**Background**

Contract sprayers and larger farms need a crop-spraying drone that works from a pickup or trailer where tractors would crush the crop or bog down. A farm-machinery brand will sell it through dealers, who also repair it. It takes the brand's existing battery.

**Goals**

- Carry 40 litres (40 kg) of spray liquid.
- Hover with a full tank for 0.11 h on one battery, drawing at most 11.7 kW.
- Spray at least 14 l/min in total, with drop size adjustable in flight.
- Shut off if power fails; at most 15 ml may drip from each outlet.
- Stay controllable for an immediate landing if one motor stops.
- Hold height over the crop and detect obstacles ahead and behind.
- Be packed and unpacked by one person without tools or loose parts.
- Fill through an opening of at least 85 mm.
- Let a dealer lift out the tank and pumping gear as one unit without dismantling the airframe.

**Constraints**

- Volume: 40,000 a year.
- Works cost: at most €5,000 without battery.
- Mass with battery, tank empty: at most 58 kg.
- Ready to fly: within 3.5 x 3.5 m. Packed: within 1.5 x 1.3 x 1.1 m.
- Battery: 52.22 V, 30 Ah, 12.1 kg; body 254 x 156 x 330 mm, side ribs 275 mm apart over their faces, blade socket facing down under an overhanging head.
- Outdoor use at 0 to 45 °C, in rain, spray and wash water.
- The maker casts, moulds, machines, presses, bends, welds and finishes metals and plastics, assembles electronics, and buys from the usual motor, composite, sensor and fluid suppliers.

The designer's answer:

**What has to be lifted**

I budget 52 kg empty, so take-off is 92 kg. The battery holds 52.22 V x 30 Ah = 1,567 Wh; 11.7 kW for 0.11 h uses 82% of it.

**1. Eight rotors on four arms**

Four arms each carry two counter-rotating rotors of 1,372 mm.

- Four single rotors would need about twice the torque each, and one stopped motor would leave an arm without lift.
- Eight rotors in a ring filling the 3.5 m square could be about 1.02 m across. That gives 6.6 m² of disc against 5.9 m² here, but needs eight arms, hinges and latches.

Each rotor lifts 92 x 9.81 / 8 = 113 N. I estimate 8 N m at 1,500 rpm, still to be tested. The direct-drive motor is rated at 9 N m, with 15 N m for seconds. At 48 rpm/V it gives 0.2 N m/A, so hover takes 40 A in the phases. No reducer is needed.

At 2,100 rpm thrust rises by (2,100/1,500)² = 1.96, to 221 N. A surviving rotor can therefore briefly replace most of its partner's lift. That would take 15.7 N m, slightly above the motor's peak, so 221 N is the upper limit that I size for.

**2. Arms that fold past each other**

The hinges stand at the frame's corners, the rear pair 107 mm higher. Front arms fold back and down, rear arms forward and up, each through 119°. Plug-in arms would leave loose parts and open connectors in the field.

At peak thrust an arm carries (2 x 221 N - 56 N of its own weight) x 0.77 m = 300 N m.

- **Tube:** carbon fibre, 50 x 46 mm. At the socket's mouth, 252 N m on 3,480 mm³ gives 72 MPa.
- **Root:** glass-filled nylon; its stress, fatigue and creep must still be worked out.
- **Pivot:** two composite bushes, their centres about 50 mm apart, take 6 kN each. On 10 x 16 mm that is 38 MPa.
- **Bracket:** an 8 mm web and four M5 screws. Counting only the 36 mm between screw rows, each loaded screw takes 4.2 kN, or 293 MPa.

An over-centre lever draws the arm against its stop. Its link sets the closing by 0.3 mm a turn, and a sprung catch guards the lever. A plain locking pin would leave play, which flight would hammer larger.

**3. Rotor heads that survive rain and swap quickly**

One cast base, bell and mount design serves all eight positions. Two 6805 bearings run on a fixed hollow shaft. A wave spring preloads them with 300 N, above the 221 N peak thrust; about 0.16 mm of slack in the stack would use up that lead, so its tolerances must be worked out. Drains empty bell and base.

Blades are glass-filled nylon. Carbon blades would strain the cost limit at 640,000 a year. The 13 mm root would cool slowly and form voids in one shot, so a skin is moulded over a core. I estimate 4.3 kN of pull per blade at 2,100 rpm; on the eye's 332 mm² that averages 13 MPa, with the bore's notch, fatigue and heat still to be added. A 14 mm sleeve takes this pull, while disc springs keep friction on the folded blade.

**4. Tank between the rails, battery behind**

Two 70 x 34 mm aluminium extrusions and two cross beams form the frame. A welded frame would need straightening before its hinge seats were machined. The tank's belly hangs between the rails and its top spreads over them. It rests on three load cells, locked by two pins.

The battery drops between two guides onto a blade connector, and a sprung 8 mm pin locks it.

Two bent 28 x 1.5 mm tubes form the landing gear, tied by crossbars.

**5. Drops made by spinning discs**

Fixed nozzles tie drop size to flow. A disc's speed sets it separately. Two 76 mm discs hang under the rear rotors. Throwing 8 l/min at 9,900 rpm takes 0.133 kg/s x 0.038² m² x 1,037 rad/s = 0.2 N m, the motor's full continuous rating before air drag; the required 7 l/min takes 0.175 N m.

Two magnetically driven pumps have no shaft seal to leak chemicals. A valve in each lance closes without power.

**6. Leads and hoses through moving joints**

Power trunks run inside the rails. Each arm's harness leaves through a rubber bellows, loops at the hinge and enters the tube. Every controller has its own pair of AWG10 leads for 28 A in hover. Hoses of 12 mm follow the rear arms; pipe and cable then drop through the lower motor's 20 mm bore to the lance.

**How the pieces are made**

- **Die-cast aluminium A380:** hinge brackets, levers, mounts, motor bases and bells, controller cases, pump-drive and atomizer housings. At 160,000 brackets a year, casting and finishing only the seats serves the cost limit better than milling from solid. Castings need draft and even walls.
- **Extruded, sawn, drilled:** rails and beams. Crossbars are sawn tube.
- **Bent soft, then aged:** 6061 landing hoops.
- **Turned:** shafts, pivot sleeves, magnet cups, latch trunnions and links. **Sawn from hexagon bar:** latch eyes. **Stamped:** propeller clamps.
- **Moulded PA6-GF30:** arm roots, cradles, carriers, clamps, lances and blades.
- **Moulded covers:** ASA, with PC-ABS bulkheads. **Wet pump parts:** PP-GF30.
- **Blow-moulded HDPE:** the tank; its collar, feet, bosses and outlet are welded on.
- **Moulded EPDM:** bellows and gaskets. **Foam:** mount guards.
- **Bought:** arm tubes, motor windings and magnets, bearings, battery, connectors, two radars, cameras, satellite receivers, load cells, flow meter, valves and fasteners.

**Order of assembly and service**

1. Join rails, beams and brackets; add cradles, guides, load cells and bulkheads.
2. Fit the landing gear.
3. Fit boards and housings.
4. Build each arm with its motors on the bench, hang it and set its latch. Add controllers.
5. Build pumps, meter and spray board onto the tank, lower it in and pin it.
6. Add blades, lances, guards, side covers and lids. The battery goes in last.

A motor is changed together with its mount. With the battery out, the tank lifts out with its pumps and meter after two pins, three plugs and two hose nuts.

**Check against the brief**

- **40 litres:** to be tested. The tank's blocks add up to about 40 litres, with little air space. It has no baffles, so slosh needs flight tests.
- **0.11 h at 11.7 kW:** not met, and still to be tested. At 52 kg empty the rotors alone take 8 x 28 A x 52.22 V = 11.7 kW, leaving nothing for the electronics, and my piece-by-piece estimate is 52.8 kg plus 2.1 kg of wire. That would raise the power by about 5%, to 12.3 kW, and miss the limit. Before release the rotors must grow to about 1.55 m, on arms about 0.12 m longer and, as torque grows with diameter, with stronger motors. Allowing 2 kg for all that, 12.3 kW x (96.9 / 94.9)^1.5 x 1.372 / 1.55 = 11.2 kW, which leaves 0.5 kW for the electronics but still rests on the untested 8 N m; arm loads must be worked out again.
- **58 kg:** not shown yet; with the present rotors it is 52 kg budgeted and about 55 kg by the higher estimate. The larger ones bring that to about 57 kg, so the finished aircraft must be weighed.
- **Size ready to fly:** met with the present rotors, about 3.1 x 2.8 m over their turning tips, against 3.5 x 3.5 m. The larger ones add 0.18 m of diameter and as much of spacing each way, about 3.4 x 3.2 m, to be checked in the new layout.
- **Packed size:** met with the present rotors, about 1.2 x 1.05 x 0.9 m worked from the folded axes, against 1.5 x 1.3 x 1.1 m. The longer arms reach out at both ends and make it about 1.45 m long, so the fold must be laid out again.
- **14 l/min:** to be tested. Before air drag, disc torque allows 16 l/min at 9,900 rpm, but only 11.3 l/min at 14,000 rpm, so the finest drops need a lower flow.
- **Shut-off without power:** met, the valves are normally closed.
- **15 ml drip:** to be tested. The 130 mm hose below each valve holds 6.5 ml at 8 mm bore.
- **One motor stopped:** to be tested.
- **Height and obstacles:** radars and cameras fitted; to be tested.
- **Packing without tools or loose parts:** met as drawn: levers, blades and cradles work by hand and stay attached.
- **85 mm filler:** met, 98 mm.
- **Tank and pumping gear lift out:** met, but the pumps pass the rails with only 3 mm a side, so the load-cell leads taped there must be moved aside first.
- **Battery fit:** not shown. The guides leave 276 mm for the ribs' 275 mm, so the tolerances of frame, guides and battery must be summed.
- **0 to 45 °C, rain and washing:** to be tested.
- **€5,000:** not costed; the parts list must be priced before release. Shared rotor heads, castings and nylon blades serve it.
- **40,000 a year:** not shown; mould cavities and motor supply must be planned.

No sensor confirms that an arm is locked; the dead centre and catch must do it. An arm left unlatched could fold at take-off, so before release each latch needs a switch that blocks the motors' start until it is shut, but cannot stop them in flight.

Rotors have no individual fuses, so no fuse can stop a single one in flight, but the battery's own fuse would stop them all. Before release each rotor's supply therefore needs a fuse that carries its peak current and clears a short before the battery's fuse or protection board cuts off; the board's trip time must still be checked. The model does not yet include any of these changes: it still has the 1,372 mm rotors with their present arms and motors, and lacks the latch switches and the rotor fuses.

Two points stay open. The battery has no data link, so low charge is judged from voltage, which sags under load; a current sensor must be added to count it, unless the buyer says that the battery can report it. A 0.4 mm error in the blade stack moves the friction spring's 600 N to between 370 and 740 N, so the stack needs shims unless tests show that 370 N still holds the folded blades.

design.py (build123d, millimetres) builds the pieces and their assembly, and ends with product, the parts list, where each made piece names the folder of its shop programs. Its other words: bodies: what moves as one, the first standing still; joins: how the copies of a body hold; joints: a tree, each at 0 in the pose drawn; stops: copies that meet at the end of a range; loops: pins that close a linkage; springs: their two ends; order: each copy with the way it comes from, and how far; show: about six seconds of the product at work; yearly: how many are made in a year; spec: the ratings, loads, sizes and flows of such a product; drives: what moves each axis; tools: tool points with their payload; balances: it walks, flies, swims or balances; harnesses: wires and cables with their ends, holds and runs, cut to length. Part 1 of 5:

FILE: design.py
"""Agricultural spraying drone: four folding arms with coaxial rotors, a 40 litre tank and two disc atomizers."""
import functools
import itertools
import math
from collections import defaultdict

from build123d import *


def corners(u, v):
    return [(u, v), (-u, v), (-u, -v), (u, -v)]


# The nose points to -y; the aircraft's left is +x.
DRAFT = 1
WALL = 2.5  # moulded covers
COVE, SHUT_OFF = WALL / 2, 4  # the radius of a moulding's inside corners; the lean of steel that shuts on steel
UP, DOWN, FORE, AFT, PORT, STARBOARD = (0, 0, 1), (0, 0, -1), (0, -1, 0), (0, 1, 0), (1, 0, 0), (-1, 0, 0)
SIDES = (1, -1)
PITCH = {2.5: 0.45, 3: 0.5, 4: 0.7, 5: 0.8, 6: 1, 8: 1.25, 10: 1.5}  # ISO metric coarse
CLEAR = {2.5: 2.9, 2.9: 3.2, 3: 3.4, 4: 4.5, 4.2: 4.6, 5: 5.5, 6: 6.6}
PILOT = {2.9: 2.3, 4.2: 3.3}  # for thread-forming screws
CAP_HEAD = {2.5: (4.5, 2), 3: (5.5, 2.5), 4: (7, 3), 5: (8.5, 4), 6: (10, 5)}  # ISO 4762: head, key
HEXAGON = {3: (5.5, 2, 2.4, 4), 4: (7, 2.8, 3.2, 5), 5: (8, 3.5, 4.7, 6.2), 6: (10, 4, 5.2, 7), 8: (13, 5.3, 6.8, 9.2), 10: (16, 6.4, 8.4, 11.4)}  # flats, bolt head, nut, nut with insert
WASHER, THIN_NUT = {5: (5.3, 10, 1)}, 2.7  # ISO 7089: bore, outside, thickness; ISO 4035 M5

# Axes
HINGE_X = 217
FRONT_HINGE, REAR_HINGE = (HINGE_X, -272, 485), (HINGE_X, 278, 592)
FRONT_SWEEP, REAR_SWEEP = 34, 34.5  # of the open arms, from the x axis
FRONT_LEAN = 6  # the front hinges lean inward, so these arms fold back and down
REAR_DROOP, REAR_ROLL = 1.5, 9.5  # the rear hinges lean back, so these arms fold forward and up
FRONT_REACH, REAR_REACH = 770, 749  # hinge to rotor axis
FRONT_CANT, REAR_CANT = 4, -3  # rotor axis about the tube, toward the latch side
FOLD, BLADE_SWING, BLADE_STOW = 119, 110, 15  # folded blades point this far away from the body
TUBE_OFFSET = 14  # the tube's axis passes the hinge on the latch side
TUBE_D, TUBE_BORE, TUBE_START = 50, 46, 39
RAIL_IN, RAIL_OUT, RAIL_HIGH = 150, 184, 70
BEAM_PORTS = corners(15, 18)  # screws through bracket and rail into the cross beam

# Arm hinge and latch: x along the arm, y to the latch side, z the hinge axis
HINGE_BOLT, LEVER_BOLT, BUSH_D, BUSH_FLANGE, BUSH_LONG, BUSH_TIGHT = 10, 6, 12, 18, 17, 0.05
HINGE_THREAD, LEVER_THREAD = (8, 1.25, 13), (5, 0.8, 9.5)  # beyond the bolts' shoulders: size, pitch, length
CHEEK_IN, CHEEK_OUT, CHEEK_SEAT, BRACKET_WEB = 34, 38.5, 40, 8  # the web carries the arm's 300 N m into four screws
EAR_IN, EAR_SEAT, LAND_BACK, HINGE_SPOT, LEVER_SPOT, LEVER_BORE = 21, 25, 12, 20, 12, 6.1
ROOT_HALF, ROOT_WALL, ROOT_BACK = 32.8, 3.9, 17
COLLAR_X, COLLAR_HIGH, SOCKET_END, SOCKET_D = 34, 39, 122, 58.2
COLLAR_THICK, COLLAR_BLEND, WINDOW_CORNER = 4.5, 4, 4  # the collar hands the arm's bending on from the socket to the two plates
LEVER_AT, TRUNNION_AT, KNEE_AT = (22, 52), (42, 52.6), (103, 51)  # the knee lies 3.4 past the line of the other two
CATCH_AT, KEEPER_AT, SPRING_X, SPRING_LONG, CATCH_PRESS = (117, 57), (117, 48), 131, 11, 15
CATCH_HEEL = (7, 3)  # reach behind the pivot, and thickness; it rests on the lever's floor, keeps the spring seated and holds the hook's ramp toward the keeper
LEVER_BACK, LEVER_WALL, LEVER_TIP, LEVER_SCREW = 64, 3, 182, (66, 57)
KNEE_SEAT = 3.97  # a press fit for the 4 m6 pin
LEVER_PLAN = [(14, 20.5), (52, 20.5), (112, 14), (138, 14), (140, 8), (LEVER_TIP, 8)]
LINK_FLATS, LINK_THREAD, TRUNNION_D, TRUNNION_LONG = 8, 5, 8, 20
LINK_FINE, LINK_BODY, LINK_END, EYE_START = 0.5, (8, 41), 53, 47  # coarse in the trunnion, fine in the eye: a turn sets the latch by 0.3
SLEEVE_LONG, SLEEVE_D, FRONT_SLEEVE, REAR_SLEEVE = 46, 55, 160, 185
TUBE_PIN, TUBE_PEG = (4, 6, 70), (6, -55)  # two studs clock the tube in its root, a peg each carrier on the tube: sizes, then x

# Rotor head: origin where tube and rotor axis cross, x along the arm; the lower half is the upper one turned over
LINER_END, LINER_FLATS, SLIT = 36, 57, 0.25
CARRIER_X, CARRIER_HALF, DECK = (-174, -70), 44, (21.5, 24)
WIRE_SLOT, PIPE_WAY = (-156, -100), 26
MOUNT_HALF, MOUNT_FOOT, MOUNT_TOP = 34, (4, 11), 60
MOUNT_SCREW, MOTOR_SCREWS = (17, 37), corners(17.3, 17.3)
BASE_FLOOR, BASE_SPIGOT, BASE_RIM = 64, 34, 108
STATOR_D, STATOR_BORE, STATOR_Z, SLOTS, POLES = 100, 66, (73, 106), 36, 42  # bore, slots and poles
CAN_D, MAGNET_BORE, CAN_BORE = 110, 101, 106
SHAFT_D, SHAFT_BORE, SHAFT_COLLAR, SHAFT_FOOT, SHAFT_END, LANCE_SHAFT_END = 25, 20, 28, 50, 124, 160
SHAFT_PLAY = 0.02  # the bearings' inner rings slide on the shaft under the wave spring
SHAFT_THREAD, SHAFT_NUT, SHAFT_FLANGE, BASE_HUB = (24, 1.5), (32, 6), 32, (MOUNT_TOP - 3, 70)  # a ring nut draws the shaft's flange onto the base's hub
BEARING_D, BEARING_WIDE, BALL_CIRCLE, BALL_D, BEARING_Z = 37, 7, 31, 3.5, (73, 110)  # 6805
BEARING_SEAT, PRELOAD_HIGH = 36.97, 1.8  # the seats grip to 90 C; a wave spring, 2.4 high when free, preloads the pair
CLIP_Z, CLIP_GROOVE = BEARING_Z[1] + BEARING_WIDE + PRELOAD_HIGH - 0.1, 23.9  # DIN 471 25 x 1.2
BELL_Z, HUB_D, HUB_GRIP, CLAMP_EYE = (110, 113), 44, 42, 30
MOTOR_DRAIN, BASE_DRAINS = 4, corners(8, 25.5)  # rain and wash water leave the bell's hub above the outer bearing, and the base over the mount's windows
FAN_D, FAN_Z, FAN_VANES, FAN_SCREW = 134, (115.5, 117.5), 24, 48
PIVOT_R, PIVOT_SEAT, PIVOT_D, PIVOT_SUNK, PIVOT_POST, PIVOT_RIB = 43, 124, 14, 4, 21, 6  # the sleeve stands in a bored seat of its post
PIVOT_PLAY, PIVOT_FLANGE, FRICTION_D = 0.03, (21, 3.5), 30
BLADE_ROOT, BLADE_EYE, CLAMP_THICK = 14, 38, 4
BLADE_Z, CLAMP_Z = PIVOT_SEAT + 1 + BLADE_ROOT / 2, PIVOT_SEAT + 2 + BLADE_ROOT
HUB_TOP = CLAMP_Z - 2  # the clamp floats over the hub, so that it follows the washers as they wear
PACK_HIGH = 2.8  # two disc springs, 3.6 high when free and 1.6 when flat
PIVOT_LONG = CLAMP_Z + CLAMP_THICK + PACK_HIGH - PIVOT_SEAT + PIVOT_SUNK
ROTOR_D = 1372
# radius, leading edge, trailing edge, pitch angle, thickness, rise, and how far the oval neck has become the aerofoil
BLADE_ROWS = [(47, 17.5, -17.5, 0, 13.4, 0, 0), (66, 17.5, -18, 2, 13.2, 0, 0.15), (95, 21, -26, 11, 13, 0, 0.6), (140, 28, -46, 17, 12, 0, 0.95), (195, 35, -65, 17, 11, 0, 1), (260, 35, -66, 15, 10, 1, 1),
              (340, 32, -58, 13, 8.4, 2, 1), (430, 28, -48, 11, 6.6, 3, 1), (520, 23, -39, 9, 4.8, 5, 1), (610, 17, -31, 8, 3.2, 7, 1), (ROTOR_D / 2 - 0.5, 6, -25, 7, 2, 9, 1)]
# place on the chord: share of the thickness in the neck and in the aerofoil, whose mass lies forward against flutter
BLADE_SECTION = {0: (0, 0), 0.03: (0.36, 0.36), 0.1: (0.72, 0.78), 0.26: (0.95, 1), 0.5: (1, 0.68), 0.74: (0.95, 0.28), 0.9: (0.72, 0.09), 0.97: (0.36, 0.025), 1: (0, 0)}
CORE_SPAN, CORE_PIPS = [(0.09, 0.91), (0.09, 0.88), (0.07, 0.79), (0.045, 0.66), (0.04, 0.6), (0.04, 0.58), (0.05, 0.52), (0.08, 0.45), *[(0.12, 0.42)] * 3], (4, 7)
CORE_SHARE, CORE_EYE, CORE_HUB, CORE_END = 0.4, 31, 19.6, 480
BLADE_LAND, BLADE_GATE_Y, CORE_LUG = 18.4, 2.3, 4  # both gates lie side by side on a land behind the eye, the core's on a lug that comes out through the skin
# z, inner end, outer end, half width
GUARD_ROWS = [(-70, -62, 62, 62), (-48, -68, 80, 68), (-10, -72, 97, 72), (44, -72, 97, 72), (70, -62, 62, 62)]
GUARD_WALL, GUARD_SCREWS = 8, [(-50, 44), (-50, -44)]

# Speed controller: origin in the joint of case and lid, z away from the tube
ESC_AT, ESC_HALF = (-122, 46, 0), (52, 27)
ESC_BOARD, ESC_BOARD_Z, ESC_SCREWS, ESC_FLOOR = (48, 23), 2, corners(44, 19), (6.5, 9)
ESC_FINS, ESC_FIN_PITCH, ESC_HIGH, ESC_FIX = 12, 5.6, 18, (-30, -7)
ESC_DEEP, SEAL, SEAL_FREE, PAD_FREE = 20, 1.2, 1.5, 0.8  # the lid's depth; a rubber seal's gap and thickness; the thermal pad for a gap of 0.6
SUPPLY_X, SUPPLY_HALF, SUPPLY_MOUTH, SUPPLY_EXIT = -12, (12, 8), (9.5, 5.5), -29  # the sealed socket for supply and commands
BOARD, POWER_BOARD = 1.6, 2
PHASE_X, PHASE_PITCH, PHASE_PIN = 43, 8.5, 3  # pins of the motor socket

# Centre frame and landing gear
RAIL_WALL, RAIL_FLANGE, RAIL_PAST = 1.8, 6, 22  # walls; the rail ends this far past each hinge
RAIL_SPACER = (10, 32)  # sleeves that keep the bracket screws from crushing the rail
RAIL_SLOT = (36, 24)  # for the supply leads
BEAM_HALF, BEAM_WALL, BEAM_SLOT = (20, 23), 2, (74, 122, 24)
BULKHEAD_SCREWS, BEAM_TOP_SCREW = corners(60, 8), 46
LEG_X, LEG_SPLAY, LEG_LEAN, LEG_D, LEG_WALL, LEG_BEND = 165, 7, 15, 28, 1.5, 70  # angles from the rail's normal
LEG_START, LEG_SCREW, SOCKET_LONG, SOCKET_SCREWS = 9, 52, 68, (34, 54)
SKID_HIGH, SKID_RAMP, FOOT_D = 98, 30, 35
JAW_HALF, JAW_LEAN = 30, (3, -4)  # the front and rear cradles open along their arms' swing
BAR_D, BAR_WALL, BAR_HIGH, BAR_START, BAR_SCREW = 20, 1.5, 253, 18, 44
TEE_SCREWS, FOOT_SCREW = [(22, 19), (22, -19)], (8, 23)
GUIDE_Y, GUIDE_HALF, GUIDE_Z, GUIDE_SCREWS = 178, 45, (-200, 78), corners(26, 14)
PLUNGER_Z, GUIDE_HEAD, PLUNGER_THREAD, PLUNGER_PIN, PLUNGER_TRAVEL = 61.5, (14, 45), (16, 1.5, 26), 8, 8  # the battery's latch
CELL_STATION, CELL_SCREW, HOSE_STATION, CABLE_STATION = 48, 22, 92, 140  # along the rail from its middle
CELL_BODY, CELL_STUD, FRONT_STUD = 7.5, 13.5, 5  # a cone on each load cell locates the tank; the front one stands this far aft
SIDE_CLIP, SIDE_CLIP_FALL = (212, 7), 18
CLIP_BORE, CLIP_BAND = {"Hose clip": 12, "Cable clip": 5.8}, 1.2
BATTERY_HALF, BATTERY_HIGH = (127, 78), 330

# Nose and tail: origin amid their cross beam, -y away from the tank. Facets: a point and the outward normal
FLANK = ((150, -100, 0), (1, -0.02, 0))
NOSE_ROOF, NOSE_FLOOR, NOSE_CHIN = ((0, -135, 96), (0, -0.1, 1)), ((0, -100, -94), (0, -0.03, -1)), ((0, -174, -55), (0, -0.8, -0.6))
NOSE_FACETS = [FLANK, NOSE_ROOF, NOSE_FLOOR, NOSE_CHIN, ((150, -100, 48), (0.76, -0.06, 0.65)), ((150, -100, -56), (1, -0.04, -0.32)), ((0, -200, 20), (0, -0.8, 0.59)),
               ((0, -200, 20), (0, -0.94, -0.33)), ((72, -200, 20), (0.38, -0.88, -0.26)), ((0, 140, 0), AFT)]
NOSE_WINGS = [((190, 0, 50), (1, -0.02, 0)), ((150, -80, 46), (0.9, -0.42, 0.1)), ((190, 40, 62), (0.66, -0.04, 0.75)), ((0, 0, 104), (0, -0.1, 1)), ((0, 0, 46), (0, -0.02, -1)), ((0, -110, 0), FORE), ((0, 130, 0), AFT)]
NOSE_SEAM = [(-135.5, -110), (-135.5, -84), (-158, 40), (-131, 120)]
TAIL_DECK = ((0, -50, 80), (0, -0.02, 1))
TAIL_FLOOR = ((0, -100, -86), (0, -0.03, -1))
TAIL_FACETS = [FLANK, TAIL_FLOOR, ((0, -100, 70), (0, -0.03, 1)), ((150, -100, 50), (0.7, -0.04, 0.7)), ((150, -100, -56), (0.6, -0.04, -0.8)), ((0, -168, 0), FORE),
               ((125, -168, 0), (0.6, -0.8, 0)), ((0, -168, 42), (0, -0.85, 0.5)), ((0, -168, -50), (0, -0.9, -0.4)), ((0, 60, 0), AFT)]
TAIL_WINGS = [((184, -50, 60), (1, -0.02, 0.1)), TAIL_DECK, ((0, 0, 47), (0, -0.02, -1)), ((184, -76, 60), (0.72, -0.7, 0.1)), ((0, -138, 60), (0, -1, 0.3)), ((0, 50, 0), AFT)]
TAIL_SEAM = [(-145, -110), (-145, 120)]
NOSE_LOCKS, TAIL_LOCKS, NOSE_KNUCKLE, TAIL_KNUCKLE = (65, 78), (95, 56), (104, -157), (60, -163)
LEAF_HALF, LEAF_THICK, LEAF_SCREWS, POD_HALF, LID_OPEN = 20.5, 4, [(-11, 38), (11, 38)], 25, 90  # the lids' hinges lie outside the seal
LOCK_INSERT, LOCK_TURNS, FLANK_SCREW = 5.7, 20, (-62, 38)
GROMMET_BORE = {"Cable grommet": 3.8, "Tank cable grommet": 6.2}
SHELL_EDGE = 8
COVER_AT, COVER_SCREW, BELLOWS_X = (-108, -12), (16, 33), 18
LAMP_AT, LAMP_TURN, LAMP_PITCH = (109, -190, 33), 18, 27
MAIN_BOARD, MAIN_BOARD_Y, MAIN_BOARD_Z = (124, 54), -56, 2
MAIN_BOARD_SCREWS = [(x, z) for x in (-108, 0, 108) for z in (-40, 40)]
MODULE_X, MODULE_SCREW = {"Radio": -46, "Avionics": 0, "Spray": 46}, 24
RADAR_D, RADAR_Y, RADAR_BAND, RADAR_TOP, RADAR_SCREWS = 108, -78, 120, 238, [(0, -40), (35, 20), (-35, 20)]
GIMBAL_Y, CAMERA_AT, AERIAL_AT, STEREO_Z, STEREO_SCREW = -78, (0, -128, -132), (107, -78), -78, 36
CELL_WAY = (30, 64)  # for the front load cell's lead
TOWER_AT, TOWER_SCREW = (150, -50), 35
FLOOR_WAY = (80, -90)  # for the cables to tank and rear radar
CONNECTOR_TOP, STUD_AT, STUD_D = 58, (26, 40), 15
TERMINAL_FLANGE, TERMINAL_HIGH, TERMINAL_WASHER = (22, 3), 2.4, 1.5  # a brass bush takes the screw's force through the board
SADDLE_SCREWS, REAR_RADAR_DROP = (82, 104), 106

# Tank: it leans forward, so that filler and sump lie in the mould's parting, y = 0
TANK_AT, TANK_LEAN, TANK_WALL, TANK_EDGE = (0, -20, 500), 5, 3, 14
TANK_BACK, SUMP_Z, SUMP_D, SUMP_BORE = 76, -247, 38, 25
OUTLET_LONG, OUTLET_INSERT = 14, (31, 10.5)  # a fitting with a steel thread is welded on the sump
FOOT_HALF, FOOT_PLATE, FOOT_HIGH, FOOT_PIN, DETENT_EYE = (14.75, 30), 3.5, 14.5, (5, 9), 7.3  # welded feet spread the load; a pin, size and depth, locks each rear one
SHOULDER = ((0, 0, 92), (0, 0.105, -1))
TANK_TOP = [((211, 0, 0), (1, -0.02, 0)), ((211, 0, 0), (1, 0.02, 0)), ((0, 0, 250), (0, 0.087, 1)), ((0, 0, 250), (0, -0.03, 1)), ((211, 0, 222), (0.65, -0.04, 0.75)), ((211, 0, 222), (0.65, 0.08, 0.75)),
            ((0, -112, 246), (0, -0.63, 0.77)), ((0, -238, 0), FORE), ((62, -238, 0), (0.42, -0.9, 0)), ((0, 124, 100), (0, 1, -0.087)), ((160, 124, 100), (0.7, 0.7, -0.06)), ((0, 112, 240), (0, 0.7, 0.7)),
            SHOULDER, ((0, 0, 92), (0, -0.03, -1))]
TANK_BELLY = [((145, 0, 0), (1, -0.02, 0)), ((145, 0, 0), (1, 0.02, 0)), ((0, -224, 0), FORE), ((112, -224, 0), (0.7, -0.7, 0)), ((0, -224, -110), (0, -0.93, -0.36)), ((0, 0, -238), (0, -0.24, -1)), ((0, 0, -238), (0, 0.08, -1)),
              ((145, 0, -212), (0.36, -0.22, -1)), ((145, 0, -212), (0.36, 0.06, -1)), ((0, TANK_BACK, 0), AFT), ((0, 0, 128), UP)]
RECESS, TANK_PADS = 10, (96, -125)  # the flow meter lies in a recess of the back wall
TANK_RECESS = [((70, TANK_BACK, 0), (0.6, -0.8, 0)), ((0, TANK_BACK - RECESS, 0), FORE), ((0, TANK_BACK, 26), (0, -0.8, 0.6)), ((0, TANK_BACK, -196), (0, -0.8, -0.6)), ((0, 120, 0), AFT)]
TANK_NOTCH = [((32, 0, 232), (0.7, 0, -0.7)), ((0, 0, 232), DOWN), ((0, 0, 290), UP), ((0, -300, 0), FORE), ((0, 200, 0), AFT)]
LUG_SOLE = ((0, -240, 64), (0, -0.087, -1))
TANK_LUG = [((40, -240, 0), (1, -0.1, 0)), LUG_SOLE, ((0, -240, 112), (0, -0.4, 1)), ((0, -258, 0), FORE), ((0, -190, 0), AFT)]
FILLER_AT, FILLER_LEAN, FILLER_D, FILLER_HIGH = (126, 0, 250), 10, 108, 30
GASKET_FREE, GASKET = 2, 1.4  # foam, and the gap that squeezes it
VENT_Z = (47.6, 50)
COLLAR_FACE, LID_SEAT, LID_RIM, LUG_Z, FIRST_LUG, LID_TURN, LID_LEAD, FILLER_FOAM = 34, 36, 27, 30.5, 22.5, 45, 20, 3  # four short threads draw the lid onto its foam ring
PORT_THREAD = (27, 1.5)
BOSS_HIGH = 10
METER_Z, METER_SCREW, METER_PORT = -105, (42, -38), (15, 62)
SPRAY_BOARD, SPRAY_BOARD_Z, SPRAY_BOARD_SCREWS = (85, 24), 62, [(x, y) for x in (-79, 0, 79) for y in (-17, 17)]
SPRAY_FLOOR, SPRAY_COVER, SPRAY_STRIP = -4.6, 20, (72, 16)  # from the board's face; the sockets pass through a strip of the gasket
STRAP_X, STRAP_Z, LEAD_CLIP = 96, -185, (84, -100)

# Pump: z outward along its axis, y up; the pair passes between the rails
PUMP_AT, PUMP_D, TEE_PORT, UNION_LONG, PUMP_INLET = (0, 66, -297), 56, 24, 12, 42
PUMP_SHIFT, STRAINER_LONG = TEE_PORT + UNION_LONG - PUMP_INLET, 65
OUTLET_Z, OUTLET_HIGH, VOLUTE_END, CAN_FLANGE, DRIVE_WALL, DRIVE_END = 70, 40, 80, 83, (119, 122), 132
GLAND_R, GLAND_WIDE, LEAD_IN, LEAD_ANGLE = (24.4, 26), 2.6, 1.8, 20  # for an O-ring 48 x 2, with the lead-in of ISO 3601-2 in housing and spigot
GLAND_Z = (VOLUTE_END - LEAD_IN - GLAND_WIDE, VOLUTE_END - LEAD_IN)
PUMP_EARS = [(-27, 16), (27, 16), (0, -31.5)]
MAGNET_Z, MAGNET_FLAT, IMPELLER_D, SPINDLE_Z, SPINDLE_LONG, THRUST_Z = (84, 100), 4.2, 42, 63, 45, 69
CARBON_BORE, CARBON_D, CARBON_LONG, CARBON_FLANGE = 4.05, 6, 10, (8, 1)  # the impeller's two bushes; the front one's flange takes the thrust
IMPELLER_HUB = (THRUST_Z + 1 + CARBON_FLANGE[1], MAGNET_Z[1] - CARBON_FLANGE[1])
CUP_D, CUP_BORE, CUP_FLOOR = 40, 36.06, (110.5, 112.5)
CUP_HUB, CUP_HUB_BORE, CUP_END, CUP_SCREW_Z = 13, 5.02, 118.5, 115.5
PUMP_MOTOR_SIZE, PUMP_MOTOR_SCREW, PUMP_CAP_SCREW, PUMP_CAP_BORE = (36, 28), 12.5, 23, 6.5  # DIN 974 counterbore for M3

# Lance: in the frame of its rotor head
LANCE_OUTLINE = [(21, -192, 8), (21, -234, 4), (-14, -234), (-17, -304, 10), (-48, -328, 8), (-96, -328, 4), (-90, -284, 20), (-46, -206, 16), (-21, -192, 8)]
LANCE_HALF, LANCE_SCREWS = 18, [(-27, -208), (-60, -255), (-32, -300), (-82, -305)]
ATOMIZER_AT, ATOMIZER_D, SHROUD_D, DISC_D = (-74, 0, -368), 47, 84, 76  # origin on the motor's seat
INLET_AT, INLET_LONG, INLET_NUT = (21, 0, -12), 8, 9  # square to the axis
DISC_MOTOR_SIZE, DISC_MOTOR_SCREW = (36, 36), 12.5
DISC_HUB, DISC_FACE, DISC_SHAFT, DISC_FLATS, DISC_SHAFT_END = (-27, -41), -35, 5, 4, -47  # two flats drive the whole hub, and the nut seats on their end
ATOMIZER_DRAIN = (8, 18, 20.3)  # two slots in the floor of the motor's cup: length, and from where to where off the axis
COLLAR_GROOVE, COLLAR_PEG = -184, (5, -176)  # the lance hangs in the groove, and a peg of each half keys it
LANCE_SPIGOT, COLLAR_TOP, COLLAR_SCREW = 23.9, -146, (16, -154)  # two screws fix the collar to the shaft and aim it
VALVE_Z, PIPE_D, PIPE_BEND, U_AT, U_HALF = -254, 10, 24, LINER_END + 31, 11

ROTOR_ANGLES = {"front left": (-17, -8), "front right": (18, 10), "rear left": (-5, -9), "rear right": (9, 17)}

# Sockets on the boards
VOLTS, ROTOR_AMPS, PHASE_AMPS = 52.22, 28, 45
ARM_SOCKETS, TRUNK_SOCKETS = [(112, -8), (112, -20), (112, 4)], [(90, 3.6), (90, -7.6), (72, -2)]  # two for power, one for signals
LANCE_SOCKET, ANTENNA_SOCKET, FLOOR_SOCKET = (90, -22), (90, 40), (80, -36)
SPRAY_SOCKETS = {"tank": (44, 12), "left pump": (-22, 12), "right pump": (22, 12), "flow meter": (-44, 8), "left load cell": (-64, 8), "right load cell": (64, 8)}  # place, thread
SOCKET_AXIS, SOCKET_OUT = 8, 14
NOSE_SOCKETS = {"Radar": ((-20, 42), "+12V_RADAR GND SENSOR_H SENSOR_L", 0.85), "Gimbal": ((20, -42), "+12V_CAMERA GND SENSOR_H SENSOR_L", 0.25), "Stereo": ((-20, -42), "+12V_CAMERA GND SENSOR_H SENSOR_L", 0.2),
                "Left lamp": ((88, -44), "+12V_LAMP GND", 0.5), "Right lamp": ((-88, -44), "+12V_LAMP GND", 0.5), "Load cell": ((30, 42), "CELL_E GND CELL_P CELL_N", 0.01)}
HOSE_D = 12
FRONT_LOOP, REAR_LOOP, TIP_BACK = 672, 646, 210  # free length of each arm's harness from its bellows to where it branches, so far from the rotor


# ---------------------------------------------------------------- sketches and features
ROOMS = []  # each room that has been cut and the way it opens: the toolmaker makes cores and slides of them


def sin(a):
    return math.sin(math.radians(a))


def cos(a):
    return math.cos(math.radians(a))


def tan(a):
    return math.tan(math.radians(a))


def polar(r, a):
    return r * cos(a), r * sin(a)


def outline(points, r=0):
    """A sketch through corners (u, v), rounded by r, or (u, v, radius)."""
    spots, ends = [Vector(*p[:2]) for p in points], []
    for k, p in enumerate(spots):
        radius = points[k][2] if len(points[k]) > 2 else r
        a, b = (spots[k - 1] - p).normalized(), (spots[(k + 1) % len(spots)] - p).normalized()
        half = a.get_angle(b) / 2
        ends.append([p + a * radius / tan(half), p + (a + b).normalized() * (radius / sin(half) - radius), p + b * radius / tan(half)] if radius else [p])
    edges = []
    for here, there in zip(ends, ends[1:] + ends[:1]):
        edges += [Edge.make_three_point_arc(*here)] if len(here) == 3 else []
        edges += [Edge.make_line(here[-1], there[0])] if (here[-1] - there[0]).length > 1e-5 else []
    return Face(Wire(edges))


def mirrored(points):
    """Corners above the u axis, followed by their images below it."""
    return [*points, *((p[0], -p[1], *p[2:]) for p in reversed(points) if p[1])]


def oblong(u0, u1, v0, v1, r=0):
    return outline([(u0, v0), (u1, v0), (u1, v1), (u0, v1)], r)


def disc(d, u=0, v=0):
    return Face(Wire.make_circle(d / 2, Plane((u, v, 0), x_dir=(*polar(1, 37), 0), z_dir=UP)))


def strip(a, b, width):
    """A rib's sketch from a to b."""
    a, b = Vector(*a), Vector(*b)
    across = (b - a).normalized().cross(Vector(UP)) * width / 2
    return outline([tuple(p)[:2] for p in (a + across, b + across, b - across, a - across)])


def hexagon(flats):
    return outline([polar(flats / 2 / cos(30), 60 * k) for k in range(6)])


def rounded(sketch, r):
    """The sketch with all its outer corners rounded by r at least."""
    return Face(sketch.outer_wire().offset_2d(-r, Kind.INTERSECTION).offset_2d(r))


def square_to(axis, at):
    """The sketch plane across an axis: (u, v) are (y, z), (x, z) or (x, y)."""
    return {"x": Plane.YZ.offset(at), "y": Plane.XZ.offset(-at), "z": Plane.XY.offset(at)}[axis]


def prism(sketch, axis, start, end, draft=DRAFT, edge=0):
    """The sketch extruded along an axis; it has its full size at start and narrows by the draft; edge rounds the far end."""
    depth = (start - end) if axis == "y" else (end - start)
    solid = Solid.extrude(sketch, (0, 0, depth))
    if draft:
        walls = [f for f in solid.faces() if abs(f.normal_at().Z) < 0.5]
        solid = solid.draft(walls, Plane((0, 0, 0), z_dir=(0, 0, depth)), draft)
    if edge:
        solid = solid.fillet(edge, solid.edges().group_by(Axis.Z)[-1 if depth > 0 else 0])
    return square_to(axis, start).location * solid


def several(things):
    return things if isinstance(things, list) else [things]


def pad(sketch, axis, start, end, draft=DRAFT, at=Location(), edge=0, mode=Mode.ADD):
    add([place * prism(s, axis, start, end, draft, edge) for s in several(sketch) for place in several(at)], mode=mode)


def hollow(rooms, way):
    """Cuts rooms that open toward way."""
    ROOMS.extend((room, Vector(way)) for room in several(rooms))
    add(rooms, mode=Mode.SUBTRACT)


def pocket(sketch, axis, start, end, draft=DRAFT, at=Location(), edge=0):
    """A cut with its mouth at start."""
    way = Vector({"x": PORT, "y": AFT, "z": UP}[axis]) * math.copysign(1, start - end)
    for place in several(at):
        hollow([place * prism(s, axis, start, end, draft, edge) for s in several(sketch)], heading(place, way))


def coved(body, feature):
    """The two as one, with the corner between them rounded."""
    both = (body + feature).solid()
    return both.fillet(COVE, new_edges(body, feature, combined=both))


def trim(sketch, axis, at=Location()):
    """Keeps what lies inside the sketch, seen along the axis."""
    pad(sketch, axis, -900, 900, 0, at, mode=Mode.INTERSECT)


def spun(profile):
    """A solid of revolution about z from corners (radius, z)."""
    return Solid.revolve(Rot(Z=37) * Plane.XZ.location * outline(profile), 360, Axis.Z)


def turned(profile, at=Location(), mode=Mode.ADD):
    add([place * spun(profile) for place in several(at)], mode=mode)


def ring(bore, d, z0, z1, at=Location(), mode=Mode.ADD):
    turned([(bore / 2, z0), (d / 2, z0), (d / 2, z1), (bore / 2, z1)], at, mode)


def toward(at, way):
    """A place whose z points along way."""
    return Plane(Vector(at), z_dir=Vector(way)).location


def point(place, *p):
    return (place * Pos(*p)).position


def heading(place, way):
    return point(place, *way) - place.position


def hole(at, along, d, depth, **finish):
    """A drilled hole; finish: ream=diameter or countersink=diameter."""
    return {"at": tuple(at), "along": tuple(along), "d": d, "depth": depth, **finish}


def tapped(at, along, size, thread):
    return hole(at, along, round(size - PITCH[size], 2), thread + 2 * PITCH[size], tap=size, tap_depth=thread)


def drill(holes):
    for h in holes:
        r, full = h["d"] / 2, h.get("tap", h.get("ream", h["d"])) / 2
        thread, mouth = h.get("tap_depth", h["depth"] - 0.5), h.get("countersink", 0) / 2
        lead = [(mouth, 0), (full, mouth - full)] if mouth else [(full, 0)]
        step = [(full, thread), (r, thread)] if full > r else []
        turned([(0, 0), *lead, *step, (r, h["depth"]), (0, h["depth"] + r / tan(59))], toward(h["at"], h["along"]), Mode.SUBTRACT)


def faceted(facets, r, inset=0):
    """A body bounded by facets (a point, the outward normal) and their images across x = 0, with all edges rounded by r; inset gives the room inside a wall."""
    solid = Solid.make_box(2400, 2400, 2400, Plane((-1200, -1200, -1200)))
    for (x, y, z), (i, j, k) in facets:
        for side in SIDES if i else (1,):
            plane = Plane((side * x, y, z), z_dir=(side * i, j, k))
            solid = solid.split(plane.offset(-r), keep=Keep.BOTTOM)
    return solid.offset_3d([], r - inset, kind=Kind.ARC)


def half_space(plane):
    """All that lies on the side to which the plane's normal points."""
    return plane.location * Solid.make_box(2400, 2400, 1200, Plane((-1200, -1200, 0)))


def other_hand(piece, about=Plane.XZ):
    with BuildPart() as part:
        add(piece)
        mirror(about=about, mode=Mode.REPLACE)
    return part.part


# ---------------------------------------------------------------- standard parts
@functools.cache
def make_standard(name):
    kind, size = name.split()[:2]
    d, length = (*map(float, size.lstrip("M").split("x")), 0)[:2]
    shank = [(0, -length), (0.38 * d, -length), (d / 2, 0.12 * d - length), (d / 2, 0)]
    with BuildPart() as part:
        if kind == "ISO4762":
            head, key = CAP_HEAD[d]
            turned([*shank, (head / 2, 0), (head / 2, 0.9 * d), (0.45 * head, d), (0, d)])
            pocket(hexagon(key), "z", d, 0.45 * d, 0)
        elif kind == "TAPPING":
            turned([(0, -length), (0.1 * d, -length), (d / 2, 0.8 * d - length), (d / 2, 0), (0.95 * d, 0), (0.95 * d, 0.48 * d), (0.62 * d, 0.83 * d), (0, 0.83 * d)])
            pocket(hexagon(0.75 * d), "z", d, 0.38 * d, 0)
        elif kind == "ISO10511":
            flats, _, nut, high = HEXAGON[d]
            pad(hexagon(flats), "z", 0, nut, 0)
            turned([(0, nut), (0.47 * flats, nut), (0.4 * flats, high), (0, high)])
            pocket(disc(d), "z", 0, high, 0)
        elif kind == "ISO2338":
            turned([(0, 0), (0.4 * d, 0), (d / 2, 0.1 * d), (d / 2, length - 0.1 * d), (0.4 * d, length), (0, length)])
        elif kind == "ISO4026":
            turned([*shank, (0, 0)])
            pocket(hexagon(d / 2), "z", 0, -d / 2, 0)
        elif kind == "ISO7089":
            ring(*WASHER[d][:2], 0, WASHER[d][2])
        elif kind == "ISO4035":
            pad(hexagon(HEXAGON[d][0]), "z", 0, THIN_NUT, 0)
            pocket(disc(d), "z", 0, THIN_NUT, 0)
        elif kind == "INSERT":
            ring(d, d + 1, -length, 0)
        elif kind == "FOOT":
            turned([(0, 0), (d / 2, 0), (0.42 * d, -length), (0, -length)])
        elif kind == "ORING":
            Torus((d + length) / 2, length / 2)
    return part.part


# ---------------------------------------------------------------- arm hinge and latch
class Arm:
    """The frames of one arm. hand is 1 where the latch lies on the arm's own left."""

    def __init__(self, rear, side):
        x, y, z = REAR_HINGE if rear else FRONT_HINGE
        sweep = REAR_SWEEP if rear else -FRONT_SWEEP
        self.rear, self.side, self.hand = rear, side, side if rear else -side
        self.name = ("rear " if rear else "front ") + ("left" if side > 0 else "right")
        self.reach = REAR_REACH if rear else FRONT_REACH
        base = Pos(side * x, y, z) * Rot(Z=sweep if side > 0 else 180 - sweep) * Rot(Y=REAR_DROOP * rear) * Rot(X=-self.hand * REAR_ROLL * rear)
        flip = Rot(X=0 if self.hand > 0 else 180)
        self.root = base * flip
        self.hinge = base * Rot(Y=0 if rear else -FRONT_LEAN)
        self.latch = self.hinge * flip
        self.tube = base * Pos(0, self.hand * TUBE_OFFSET, 0) * Rot(X=-self.hand * (REAR_CANT if rear else FRONT_CANT))
        self.head = self.tube * Pos(self.reach, 0, 0)
        self.sleeve = self.tube * Pos(REAR_SLEEVE if rear else FRONT_SLEEVE, 0, 0)
        self.folded = self.latch * Rot(Z=-FOLD) * self.latch.inverse()

    def way(self, frame, *points):
        """Stations of a run in the root's or the latch's frame, with z upward on either hand."""
        return [(frame, x, y, self.hand * z) for x, y, z in points]


def root_holes(lean):
    hinge = Rot(Y=lean)
    down = heading(hinge, DOWN)
    return [hole(point(hinge, 0, 0, ROOT_HALF), down, BUSH_D - 0.2, 68, ream=BUSH_D, countersink=BUSH_D + 1),
            hole(point(hinge, *TRUNNION_AT, 14), down, TRUNNION_D - 0.1, 29, ream=TRUNNION_D + 0.15),
            hole(point(hinge, *KEEPER_AT, 10), down, 2.8, 21, ream=3),
            *(hole(place.position, heading(place, DOWN), TUBE_PIN[0], 6) for place in tube_pin_places())]


def tube_pin_places():
    return [toward((TUBE_PIN[2], TUBE_OFFSET + side * (SOCKET_D / 2 - 0.1), 0), (0, side, 0)) for side in SIDES]


def arm_root(lean, machined):
    """Built along the tube; the hinge end leans against it."""
    hinge, mid, inner, face = Rot(Y=lean), TUBE_OFFSET, ROOT_HALF - ROOT_WALL, COLLAR_X + COLLAR_THICK
    along_tube = toward((0, mid, 0), PORT)
    collar = outline(mirrored([(-ROOT_BACK, 31), (-8, 33), (-3, 38.5, 3), (mid, COLLAR_HIGH), (32, 38.5, 8), (45, 22, 5)]))
    with BuildPart() as part:
        for end in (-ROOT_BACK, 36):
            pad(oblong(-20, COLLAR_X + 2, -ROOT_HALF, ROOT_HALF), "y", mid, end, 0.6, hinge)
        trim(outline([(-ROOT_BACK, mid), (-ROOT_BACK + (mid + ROOT_BACK) * tan(SHUT_OFF), -ROOT_BACK, 15), (50, -ROOT_BACK), (50, 36), (14, 36, 10)]), "z", hinge)
        behind = half_space(Plane((-ROOT_BACK, mid, 0), z_dir=(*polar(1, SHUT_OFF), 0)))
        hollow(hinge * (prism(oblong(-30, 0, -inner, inner), "y", 37, 0, 0.6) & behind), AFT)  # cable channel
        pocket(oblong(-5, COLLAR_X + 3, -inner, inner), "y", 37, 0, 0.6, hinge, COVE)
        pocket(oblong(-40, 0, 0.4 - inner, inner - 0.4), "y", -18, 0, 0.6, hinge)  # the hose passes behind the pivot
        cells = [[(1.2, 3.2), (1.2, 28.5), (14.9, 28.5)], [(2.4, 1.2), (15.5, 1.2), (15.5, 25.5)]]
        pocket([outline([(18.5 - u, side * v) for u, v in cell], 1) for cell in cells for side in SIDES] + [disc(3.4, 18.5)], "y", -ROOT_BACK, -3, at=hinge)  # star of ribs
        turned(mirrored([(0, ROOT_HALF), (9.5, ROOT_HALF), (9.5, inner + 1), (11.2, inner + 1), (11.2, inner - 0.2), (9.5, inner - 0.5, COVE)]), hinge)
        for end in (-20, 50):  # the collar's back meets the cheeks as the open stop
            add(hinge * (prism(collar, "x", 20, 50, 0) & prism(oblong(COLLAR_X, face, -50, 50), "y", mid, end, 0.6)))
        socket = along_tube * spun([(0, 30), (SOCKET_D / 2, 30), (SOCKET_D / 2 - 0.3, SOCKET_END - 2), (SOCKET_D / 2 - 2, SOCKET_END), (0, SOCKET_END)])
        add(socket & hinge * half_space(Plane.YZ.offset(face - 1)))
        r = SOCKET_D / 2
        blend = spun([(0, -2), (r + 7, -2), (r + 7, -0.6), (r + 0.55, 0.3, COLLAR_BLEND), (r - 0.8 - 14 * tan(lean), 12), (0, 12)])
        add(hinge * (toward((face, mid, (face - 1) * tan(lean)), PORT) * Rot(Z=90) * blend & prism(collar & oblong(-30, 41, -50, 50), "x", 20, 55, 0)))  # the latch's lugs stand clear of it
        cells = [[(1.2, 3.2), (1.2, 28.5), (11.8, 28.5)], [(2.6, 1.2), (16.5, 1.2), (16.5, 28.5), (14.1, 28.5)]]
        pocket([outline([(18.5 + u, side * v) for u, v in cell], 1) for cell in cells for side in SIDES], "y", -ROOT_BACK, -3, at=hinge)  # the star's outer half cores out the collar's corners
        for side in SIDES:
            lug = outline([(COLLAR_X + 0.5, 38), (62, 38), (60, 46), (48, 60, 8), (COLLAR_X + 0.9, 60, 7)])
            add(hinge * (prism(lug, "z", -20, 20, 0) & prism(oblong(20, 80, side * 7.2 - 2.2, side * 7.2 + 2.2), "y", 38, 61)))
            keeper = outline([(111.5, 30), (121, 30), (120.6, 52, 3.5), (112.5, 52, 3.5)])
            add(hinge * (prism(keeper, "z", -20, 20, 0) & prism(oblong(100, 130, side * 6.8 - 2, side * 6.8 + 2), "y", 30, 54)))
        bore = [(0, TUBE_START), (TUBE_D / 2 + 0.05, TUBE_START), (TUBE_D / 2 + 0.8, SOCKET_END - 0.6), (TUBE_D / 2 + 1.4, SOCKET_END), (0, SOCKET_END)]
        window = rounded((disc(TUBE_D - 0.4, mid) & oblong(0, 50, -30, 30)).face(), WINDOW_CORNER)  # the channel's floor runs on into the collar, and stops the tube
        hollow(along_tube * spun(bore) + (prism(window, "x", TUBE_START, 28) & hinge * half_space(Plane.YZ.offset(COLLAR_X - 1))), PORT)
        if lean:  # keeps the leaning collar's wall even
            hollow(prism(disc(TUBE_D + 0.1, mid), "x", TUBE_START, 28, 0) & hinge * half_space(Plane.YZ.offset(TUBE_START + 1)), PORT)
        for k in range(4):  # ribs centre the tube while its bond cures
            add(along_tube * Rot(Z=45 + 90 * k) * prism(outline([(TUBE_D / 2 + 0.02, TUBE_START - 2.5), (TUBE_D / 2 + 0.06, SOCKET_END - 5), (TUBE_D / 2 + 1, SOCKET_END - 2), (TUBE_D / 2 + 1, TUBE_START - 2.5)]), "y", -0.6, 0.6, 0))
        top = COLLAR_HIGH * cos(lean) + COLLAR_X * abs(sin(lean)) + 0.05
        trim(outline(mirrored([(-40, top - 0.6), (mid, top), (70, top - 0.6)])), "x")  # land for the gate
        free = ROOT_HALF - BUSH_LONG if lean else 1.6
        if lean:  # between the two bushes the pivot is open to the channel
            hollow(hinge * (prism(outline([(-6, -6.2, 6), (6, -6.2, 6), (6.4, 37), (-6.4, 37)]), "z", -30, 30, 0) & prism(oblong(-10, 10, -free, free), "y", 37, -8, 0.6)), AFT)
        else:  # two ribs keep the folded hose from kinking
            add([spun([(9, side * 1.2), (13.5, side * 1.5), (13.5, side * 4.7), (9, side * 5)]) - prism(oblong(1, 20, -20, -1), "z", -9, 9, 0) for side in SIDES])
        for side in SIDES:
            pocket(disc(BUSH_D - 0.3 - BUSH_LONG * tan(abs(lean)), side * (ROOT_HALF - BUSH_LONG / 2) * sin(lean)), "z", side * (ROOT_HALF + 1), side * (free - 1.6), 0.6)
        if machined:
            drill(root_holes(lean))
    return part.part


def make_rear_arm_root(machined=True):
    return arm_root(0, machined)


def make_front_left_arm_root(machined=True):
    return arm_root(FRONT_LEAN, machined)


def make_front_right_arm_root(machined=True):
    left = arm_root(FRONT_LEAN, False)
    with BuildPart() as part:
        add(other_hand(left, Plane.XY))
        if machined:
            drill(root_holes(-FRONT_LEAN))
    return part.part


def bracket_back(rear):
    """The rail's outer face as the hinge sees it, with its origin amid the four screws."""
    arm = Arm(rear, 1 if rear else -1)
    _, y, z = arm.hinge.position
    return arm.hinge.inverse() * Plane((arm.side * RAIL_OUT, y, z), x_dir=AFT, z_dir=(arm.side, 0, 0)).location


def bracket_holes(rear):
    back = bracket_back(rear)
    return [hole(point(back, u, v, 0), heading(back, UP), CLEAR[5], BRACKET_WEB + 0.5) for u, v in BEAM_PORTS]


@functools.cache
def hinge_bracket(rear, machined):
    back = Plane(bracket_back(rear))
    outside = outline(mirrored([(-30, CHEEK_OUT + 1.2), (40, CHEEK_OUT + 1.2, 8), (45.5, EAR_SEAT + 1.6, 2), (66, EAR_SEAT + 1.6)]))
    inside = outline(mirrored([(-40, CHEEK_IN + 1.2), (37.5, CHEEK_IN + 1.2, 4), (42.5, EAR_IN + 0.2, 3), (70, EAR_IN + 0.2)]))
    with BuildPart() as part:
        pad(outside, "x", -62, COLLAR_X, 0.7)
        web = part.part & half_space(-back.offset(BRACKET_WEB)) & half_space(Plane((-8, 36, 0), z_dir=(-1, -3, 0)))
        pocket(inside, "x", COLLAR_X, -62, 0.7)
        add(web)
        if rear:  # way for the hose when the arm is folded
            pocket(oblong(-40, 16, -10.4, 10.4, 6), "x", -10, -62, 0.7)
        for side in SIDES:  # lands for the bush flanges, and ribs under the bolt's head and nut
            pad(outline([(-10, side * (CHEEK_IN - 1.2)), (10, side * (CHEEK_IN - 1.2)), (14, side * 37), (11, side * (CHEEK_SEAT + 1.2)), (-11, side * (CHEEK_SEAT + 1.2)), (-14, side * 37)]), "x", -62, 12, 0.7)
        split(bisect_by=back, keep=Keep.TOP)
        trim(outline([(-70, -24.3), (24, -23.2, 10), (COLLAR_X - 0.3, -4), (COLLAR_X, 2), (COLLAR_X, 44), (30, 60, 8), (-20, 61), (-70, 61)]), "z")
        if machined:
            for side in SIDES:
                pocket(oblong(-LAND_BACK, 20, -16, 16), "z", side * (CHEEK_IN - 3), side * CHEEK_IN, 0)
                pocket(disc(HINGE_SPOT), "z", side * CHEEK_SEAT, side * 45, 0)
                pocket(disc(LEVER_SPOT, *LEVER_AT), "z", side * EAR_SEAT, side * 45, 0)
            pocket([disc(HINGE_BOLT + 0.05), disc(LEVER_BORE, *LEVER_AT)], "z", -45, 45, 0)
            drill(bracket_holes(rear))
    return part.part


def make_rear_left_hinge_bracket(machined=True):
    return hinge_bracket(True, machined)


def make_rear_right_hinge_bracket(machined=True):
    return other_hand(hinge_bracket(True, machined))


def make_front_right_hinge_bracket(machined=True):
    return hinge_bracket(False, machined)


def make_front_left_hinge_bracket(machined=True):
    return other_hand(hinge_bracket(False, machined))


def make_hinge_bush():
    with BuildPart() as part:
        ring(HINGE_BOLT + 0.06, BUSH_D + BUSH_TIGHT, 1 - BUSH_LONG, 0)
        ring(HINGE_BOLT + 0.06, BUSH_FLANGE, 0, 1)
    return part.part


def shoulder_bolt(d, grip, size, pitch, long):
    """The shoulder runs through both cheeks; the nut seats on its end and cannot bend them."""
    end = -grip - long
    with BuildPart() as part:
        turned([(0, end), (size / 2 - 0.6 * pitch, end), (size / 2, end + 0.6 * pitch), (size / 2, -grip), (d / 2, -grip), (d / 2, 0), (0, 0)])
        pad(hexagon(HEXAGON[d][0]), "z", 0, HEXAGON[d][1], 0)
    return part.part


def make_hinge_bolt():
    return shoulder_bolt(HINGE_BOLT, 2 * CHEEK_SEAT, *HINGE_THREAD)


def make_lever_bolt():
    return shoulder_bolt(LEVER_BOLT, 2 * EAR_SEAT, *LEVER_THREAD)


def make_knee_pin():
    return make_standard("ISO2338 4x28")


def grooved_pin(d, long):
    """Three grooves at the end that goes in last; their ridges are drawn pressed back."""
    with BuildPart() as part:
        add(make_standard(f"ISO2338 {d}x{long}"))
        pocket(outline(mirrored([(0.4 * d, 0), (0.6 * d, 0.12 * d)])), "z", long, long / 2, 0, [Rot(Z=120 * k) for k in range(3)])
    return part.part


def make_keeper_pin():
    return grooved_pin(3, 16)


def make_lid_pin():
    return grooved_pin(4, 50)

def lever_screw_place(side):
    """On the lever's sloping flank."""
    (x0, z0), (x1, z1), (x, y) = *LEVER_PLAN[1:3], LEVER_SCREW
    slope = (z0 - z1) / (x1 - x0)
    return toward((x, y, side * (z0 - slope * (x - x0) - tan(DRAFT) * (y - LEVER_AT[1]))), (slope, tan(DRAFT), side))


def lever_holes():
    screws = [tapped(place.position, heading(place, DOWN), 3, 5.5) for place in map(lever_screw_place, SIDES)]
    return [*screws, hole((*LEVER_AT, 21), DOWN, 5.9, 43, ream=LEVER_BORE), hole((*KNEE_AT, 16), DOWN, 3.8, 33, ream=KNEE_SEAT), hole((*CATCH_AT, 15), DOWN, 2.8, 31, ream=3)]


def make_latch_lever(machined=True):
    floor = LEVER_BACK - LEVER_WALL
    with BuildPart() as part:
        for end in (LEVER_BACK + 6, 44):
            pad(outline(mirrored(LEVER_PLAN)), "y", LEVER_AT[1], end)
        trim(outline([(14, 44, 8), (30, 44, 3), (33, 46), (139, 46, 6), (140, floor), (165, floor, 22), (LEVER_TIP - 1, floor + 6), (LEVER_TIP - 2, LEVER_BACK + 5.8), (164.5, LEVER_BACK, 19), (14, LEVER_BACK, 12)]), "z")
        pocket(outline(mirrored([(10, 16), (52, 16), (112, 10), (150, 10)])), "y", 43, floor, 1.5)
        pad(oblong(74, 80, -4, 4, 1), "y", floor, 56.5, 3)  # stops on the link, past dead centre
        pad([oblong(KNEE_AT[0] - 4.6, KNEE_AT[0] + 4.6, side * 4.2, side * 12) for side in SIDES], "y", floor, 46.2, 1.5)  # carry the knee pin close beside the link
        pad(disc(3.4, SPRING_X), "y", floor, floor - 2, 3)
        if machined:
            drill(lever_holes())
    return part.part


def catch_holes():
    return [hole((*CATCH_AT, 9.3), DOWN, 3.2, 20)]


def make_safety_catch(machined=True):
    """Its pivot lies right over the keeper pin, so that a pull on the lever cannot open it."""
    (x, y), (reach, thick), floor = KEEPER_AT, CATCH_HEEL, LEVER_BACK - LEVER_WALL
    seat = floor - SPRING_LONG
    heel = [(x, floor - 1), (x - reach + 2, floor), (x - reach, floor, 0.5), (x - reach, floor - thick, 1), (x, floor - thick - 2)]
    hook = [(x - 0.8, y - 2.1), (x - 0.8, y - 2.8), (x + 1.6, y - 4.4), (141, y - 4.4, 2), (144, 47.2, 2), (158, 47.2, 6), (166, 44.6), (167, 47.2), (158.5, seat, 8), (125, seat, 1.5), (x + 3, 59), (x, 54), (x + 2, 51.5), (x + 2, y - 2.1, 0.3)]
    with BuildPart() as part:
        for side in SIDES:
            pad([outline(hook), outline(heel)], "z", 0, side * 4.4, 0.5)
            pad(disc(7.4, *CATCH_AT), "z", 0, side * 9.3, 0.5)
        pad(oblong(SPRING_X - 1.3, SPRING_X + 1.3, seat - 1, seat + 2), "z", -1.1, 1.1, 0)
        for side in SIDES:
            pocket(disc(3, *CATCH_AT), "z", side * 9.3, 0)
            pocket(oblong(122, 140, 45.5, 48.1, 1), "z", side * 4.4, side * 1.2)
        if machined:
            drill(catch_holes())
    return part.part


def make_catch_spring():
    with BuildPart() as part:
        ring(3.8, 5, 0, SPRING_LONG)
    return part.part


def link_length():
    return math.dist(KNEE_AT, TRUNNION_AT)


def knee_swing(fold):
    """The angle between link and lever when the arm is folded so far."""
    lever, link = math.dist(KNEE_AT, LEVER_AT), link_length()
    spans = [(point(Rot(Z=-a), *TRUNNION_AT) - Vector(LEVER_AT)).length for a in (0, fold)]
    return sum(math.degrees(math.acos((lever ** 2 + link ** 2 - span ** 2) / (2 * lever * link))) for span in spans)


def make_latch_link():
    """Along z, from the trunnion's centre. A spanner turns it in place until the root presses on its stop."""
    r = LINK_THREAD / 2
    with BuildPart() as part:
        pad(hexagon(LINK_FLATS), "z", *LINK_BODY, 0)
        turned([(0, -4), (1.9, -4), (r, -3.4), (r, LINK_END - 0.4), (r - 0.4, LINK_END), (0, LINK_END)])
    return part.part


def eye_holes():
    return [hole((0, 0, EYE_START), UP, LINK_THREAD - LINK_FINE, 9, tap=LINK_THREAD, pitch=LINK_FINE, tap_depth=8), hole((0, LINK_FLATS / 2, link_length()), FORE, 3.9, 10, ream=4.1)]


def make_latch_eye():
    with BuildPart() as part:
        pad(hexagon(LINK_FLATS), "z", EYE_START, link_length() + 4, 0)
        drill(eye_holes())
    return part.part


def trunnion_holes():
    return [tapped((TRUNNION_D / 2, 0, 0), STARBOARD, LINK_THREAD, TRUNNION_D + 2)]


def make_latch_trunnion():
    with BuildPart() as part:
        Cylinder(TRUNNION_D / 2, TRUNNION_LONG)
        chamfer(part.edges().filter_by(GeomType.CIRCLE), 0.5)
        drill(trunnion_holes())
    return part.part


def sleeve_holes():
    return [hole((0, 5.2, -33), FORE, CLEAR[2.9], 4.6), hole((0, 0, -33), FORE, PILOT[2.9], 7)]


def make_wear_sleeve(machined=True):
    with BuildPart() as part:
        for side in SIDES:
            pad(disc(SLEEVE_D), "x", 0, side * SLEEVE_LONG / 2, 0.5)
            pad(oblong(-5, 5, -39, -25, 1), "x", 0, side * SLEEVE_LONG / 2, 0.5)
        for side in SIDES:
            pocket([disc(TUBE_D + SLEEVE_LONG * tan(0.5)), oblong(-1.2, 1.2, -41, -20)], "x", side * SLEEVE_LONG / 2, 0, 0.5)
        trim(outline([(-24, 30), (-24, -14), (-9, -39, 6), (9, -39, 6), (24, -14), (24, 30)]), "y")
        if machined:
            drill(sleeve_holes())
    return part.part


def arm_tube(rear, side):
    """Its stud holes are turned against the peg holes by the rotors' cant."""
    arm = Arm(rear, side)
    with BuildPart() as part:
        ring(TUBE_BORE, TUBE_D, TUBE_START, arm.reach + LINER_END, Rot(Y=90))
        pocket(oblong(arm.reach + WIRE_SLOT[0], arm.reach + WIRE_SLOT[1], -11, 11, 10), "y", -30, 30, 0)
        pocket(disc(PIPE_WAY, arm.reach), "z", 0, -30, 0)
        pocket(disc(TUBE_PEG[0], arm.reach + TUBE_PEG[1]), "z", 30, -30, 0)
        pocket(disc(TUBE_PIN[0]), "z", 0, -8, 0, [arm.tube.inverse() * arm.root * place for place in tube_pin_places()])
    return part.part


def make_front_left_arm_tube():
    return arm_tube(False, 1)


def make_front_right_arm_tube():
    return arm_tube(False, -1)


def make_rear_left_arm_tube():
    return arm_tube(True, 1)


def make_rear_right_arm_tube():
    return arm_tube(True, -1)


def make_tube_stud():
    d, long, _ = TUBE_PIN
    with BuildPart() as part:
        turned([(0, -long), (0.4 * d, -long), (d / 2, 0.8 - long), (d / 2, 0), (0.87 * d, 0), (0.8 * d, 0.9), (0.4 * d, 1.8), (0, 1.8)])
    return part.part


# ---------------------------------------------------------------- rotor head
def saddle(grow=0):
    """Half of the hexagon that the mount grips."""
    r = (LINER_FLATS / 2 + grow) / cos(30)
    return outline([(r, 0), polar(r, 60), polar(r, 120), (-r, 0)])


def make_controller_carrier():
    x0, x1 = CARRIER_X
    with BuildPart() as part:
        pad(oblong(x0, x1, -CARRIER_HALF, CARRIER_HALF), "z", 0, DECK[1], 0.6, edge=1.5)
        ring(0, 56, x0 + 0.4, LINER_END, Rot(Y=90))
        for side in SIDES:  # ribs under the mount's end frames
            add(prism(saddle(), "x", -40, 40, 0) & prism(oblong(side * 30.5 - 2, side * 30.5 + 2, -50, 50), "z", 0, 30))
        pad(oblong(-LINER_END, LINER_END, -43, 43), "z", 0, MOUNT_FOOT[0] - 0.2)
        bay, lip = prism(oblong(x0 + 2.5, x1 - 2.5, -50, 50), "z", 0, DECK[0]), [(z * tan(SHUT_OFF + 1) - 1.4, z) for z in (-6, DECK[0] + 3.2)]
        mouth = outline([*((x1 - u, z) for u, z in lip), *((x0 + u, z) for u, z in reversed(lip))])
        bay += [prism(mouth, "y", side * (CARRIER_HALF + 2), side * (CARRIER_HALF - 2), 45) for side in SIDES]  # lead-ins, which also clear the radius on the controller's lid
        hollow(bay & prism(oblong(x0 - 4, x1 + 4, -CARRIER_HALF - 1.8, CARRIER_HALF + 1.8), "z", 0, DECK[1] + 2, SHUT_OFF), DOWN)
        hollow(prism(disc(TUBE_D), "x", x0 - 40, LINER_END + 40, 0), DOWN)
        pocket([disc(CLEAR[5] + 0.3, *p) for p in corners(*MOUNT_SCREW)], "z", 5, 0, 0)
        pocket(disc(PIPE_WAY), "z", 20, 30, 2)
        pad(disc(TUBE_PEG[0] - 0.05, TUBE_PEG[1]), "z", 26, TUBE_BORE / 2, edge=0.4)
        pocket([disc(CLEAR[2.9], ESC_AT[0] + ESC_FIX[0], side * (ESC_AT[1] + ESC_FIX[1])) for side in SIDES], "z", *DECK, 0)
        pocket([oblong(x1 - 12 - 8 * k, x1 - 8 - 8 * k, side * 29, side * 39, 1) for k in range(3) for side in SIDES], "z", *DECK, 0)  # vents
        split(bisect_by=Plane.XY.offset(SLIT), keep=Keep.TOP)
    return part.part


def mount_lattice():
    cells = [[(-9, 33), (9, 33), (0, 52)]]
    for side in SIDES:
        cells += [[(side * y, z) for y, z in cell] for cell in ([(3.5, 53), (12.5, 34), (21, 53)], [(16, 33), (29, 33), (25, 53)], [(21, 29.5), (32.5, 12), (29.5, 29.5)])]
    return [outline(cell) for cell in cells]


def mount_holes():
    x, y = MOUNT_SCREW
    return [*(tapped((u, v, MOUNT_TOP), DOWN, 5, 11) for u, v in MOTOR_SCREWS), *(tapped((side * x, -side * y, MOUNT_FOOT[0]), UP, 5, 9) for side in SIDES)]
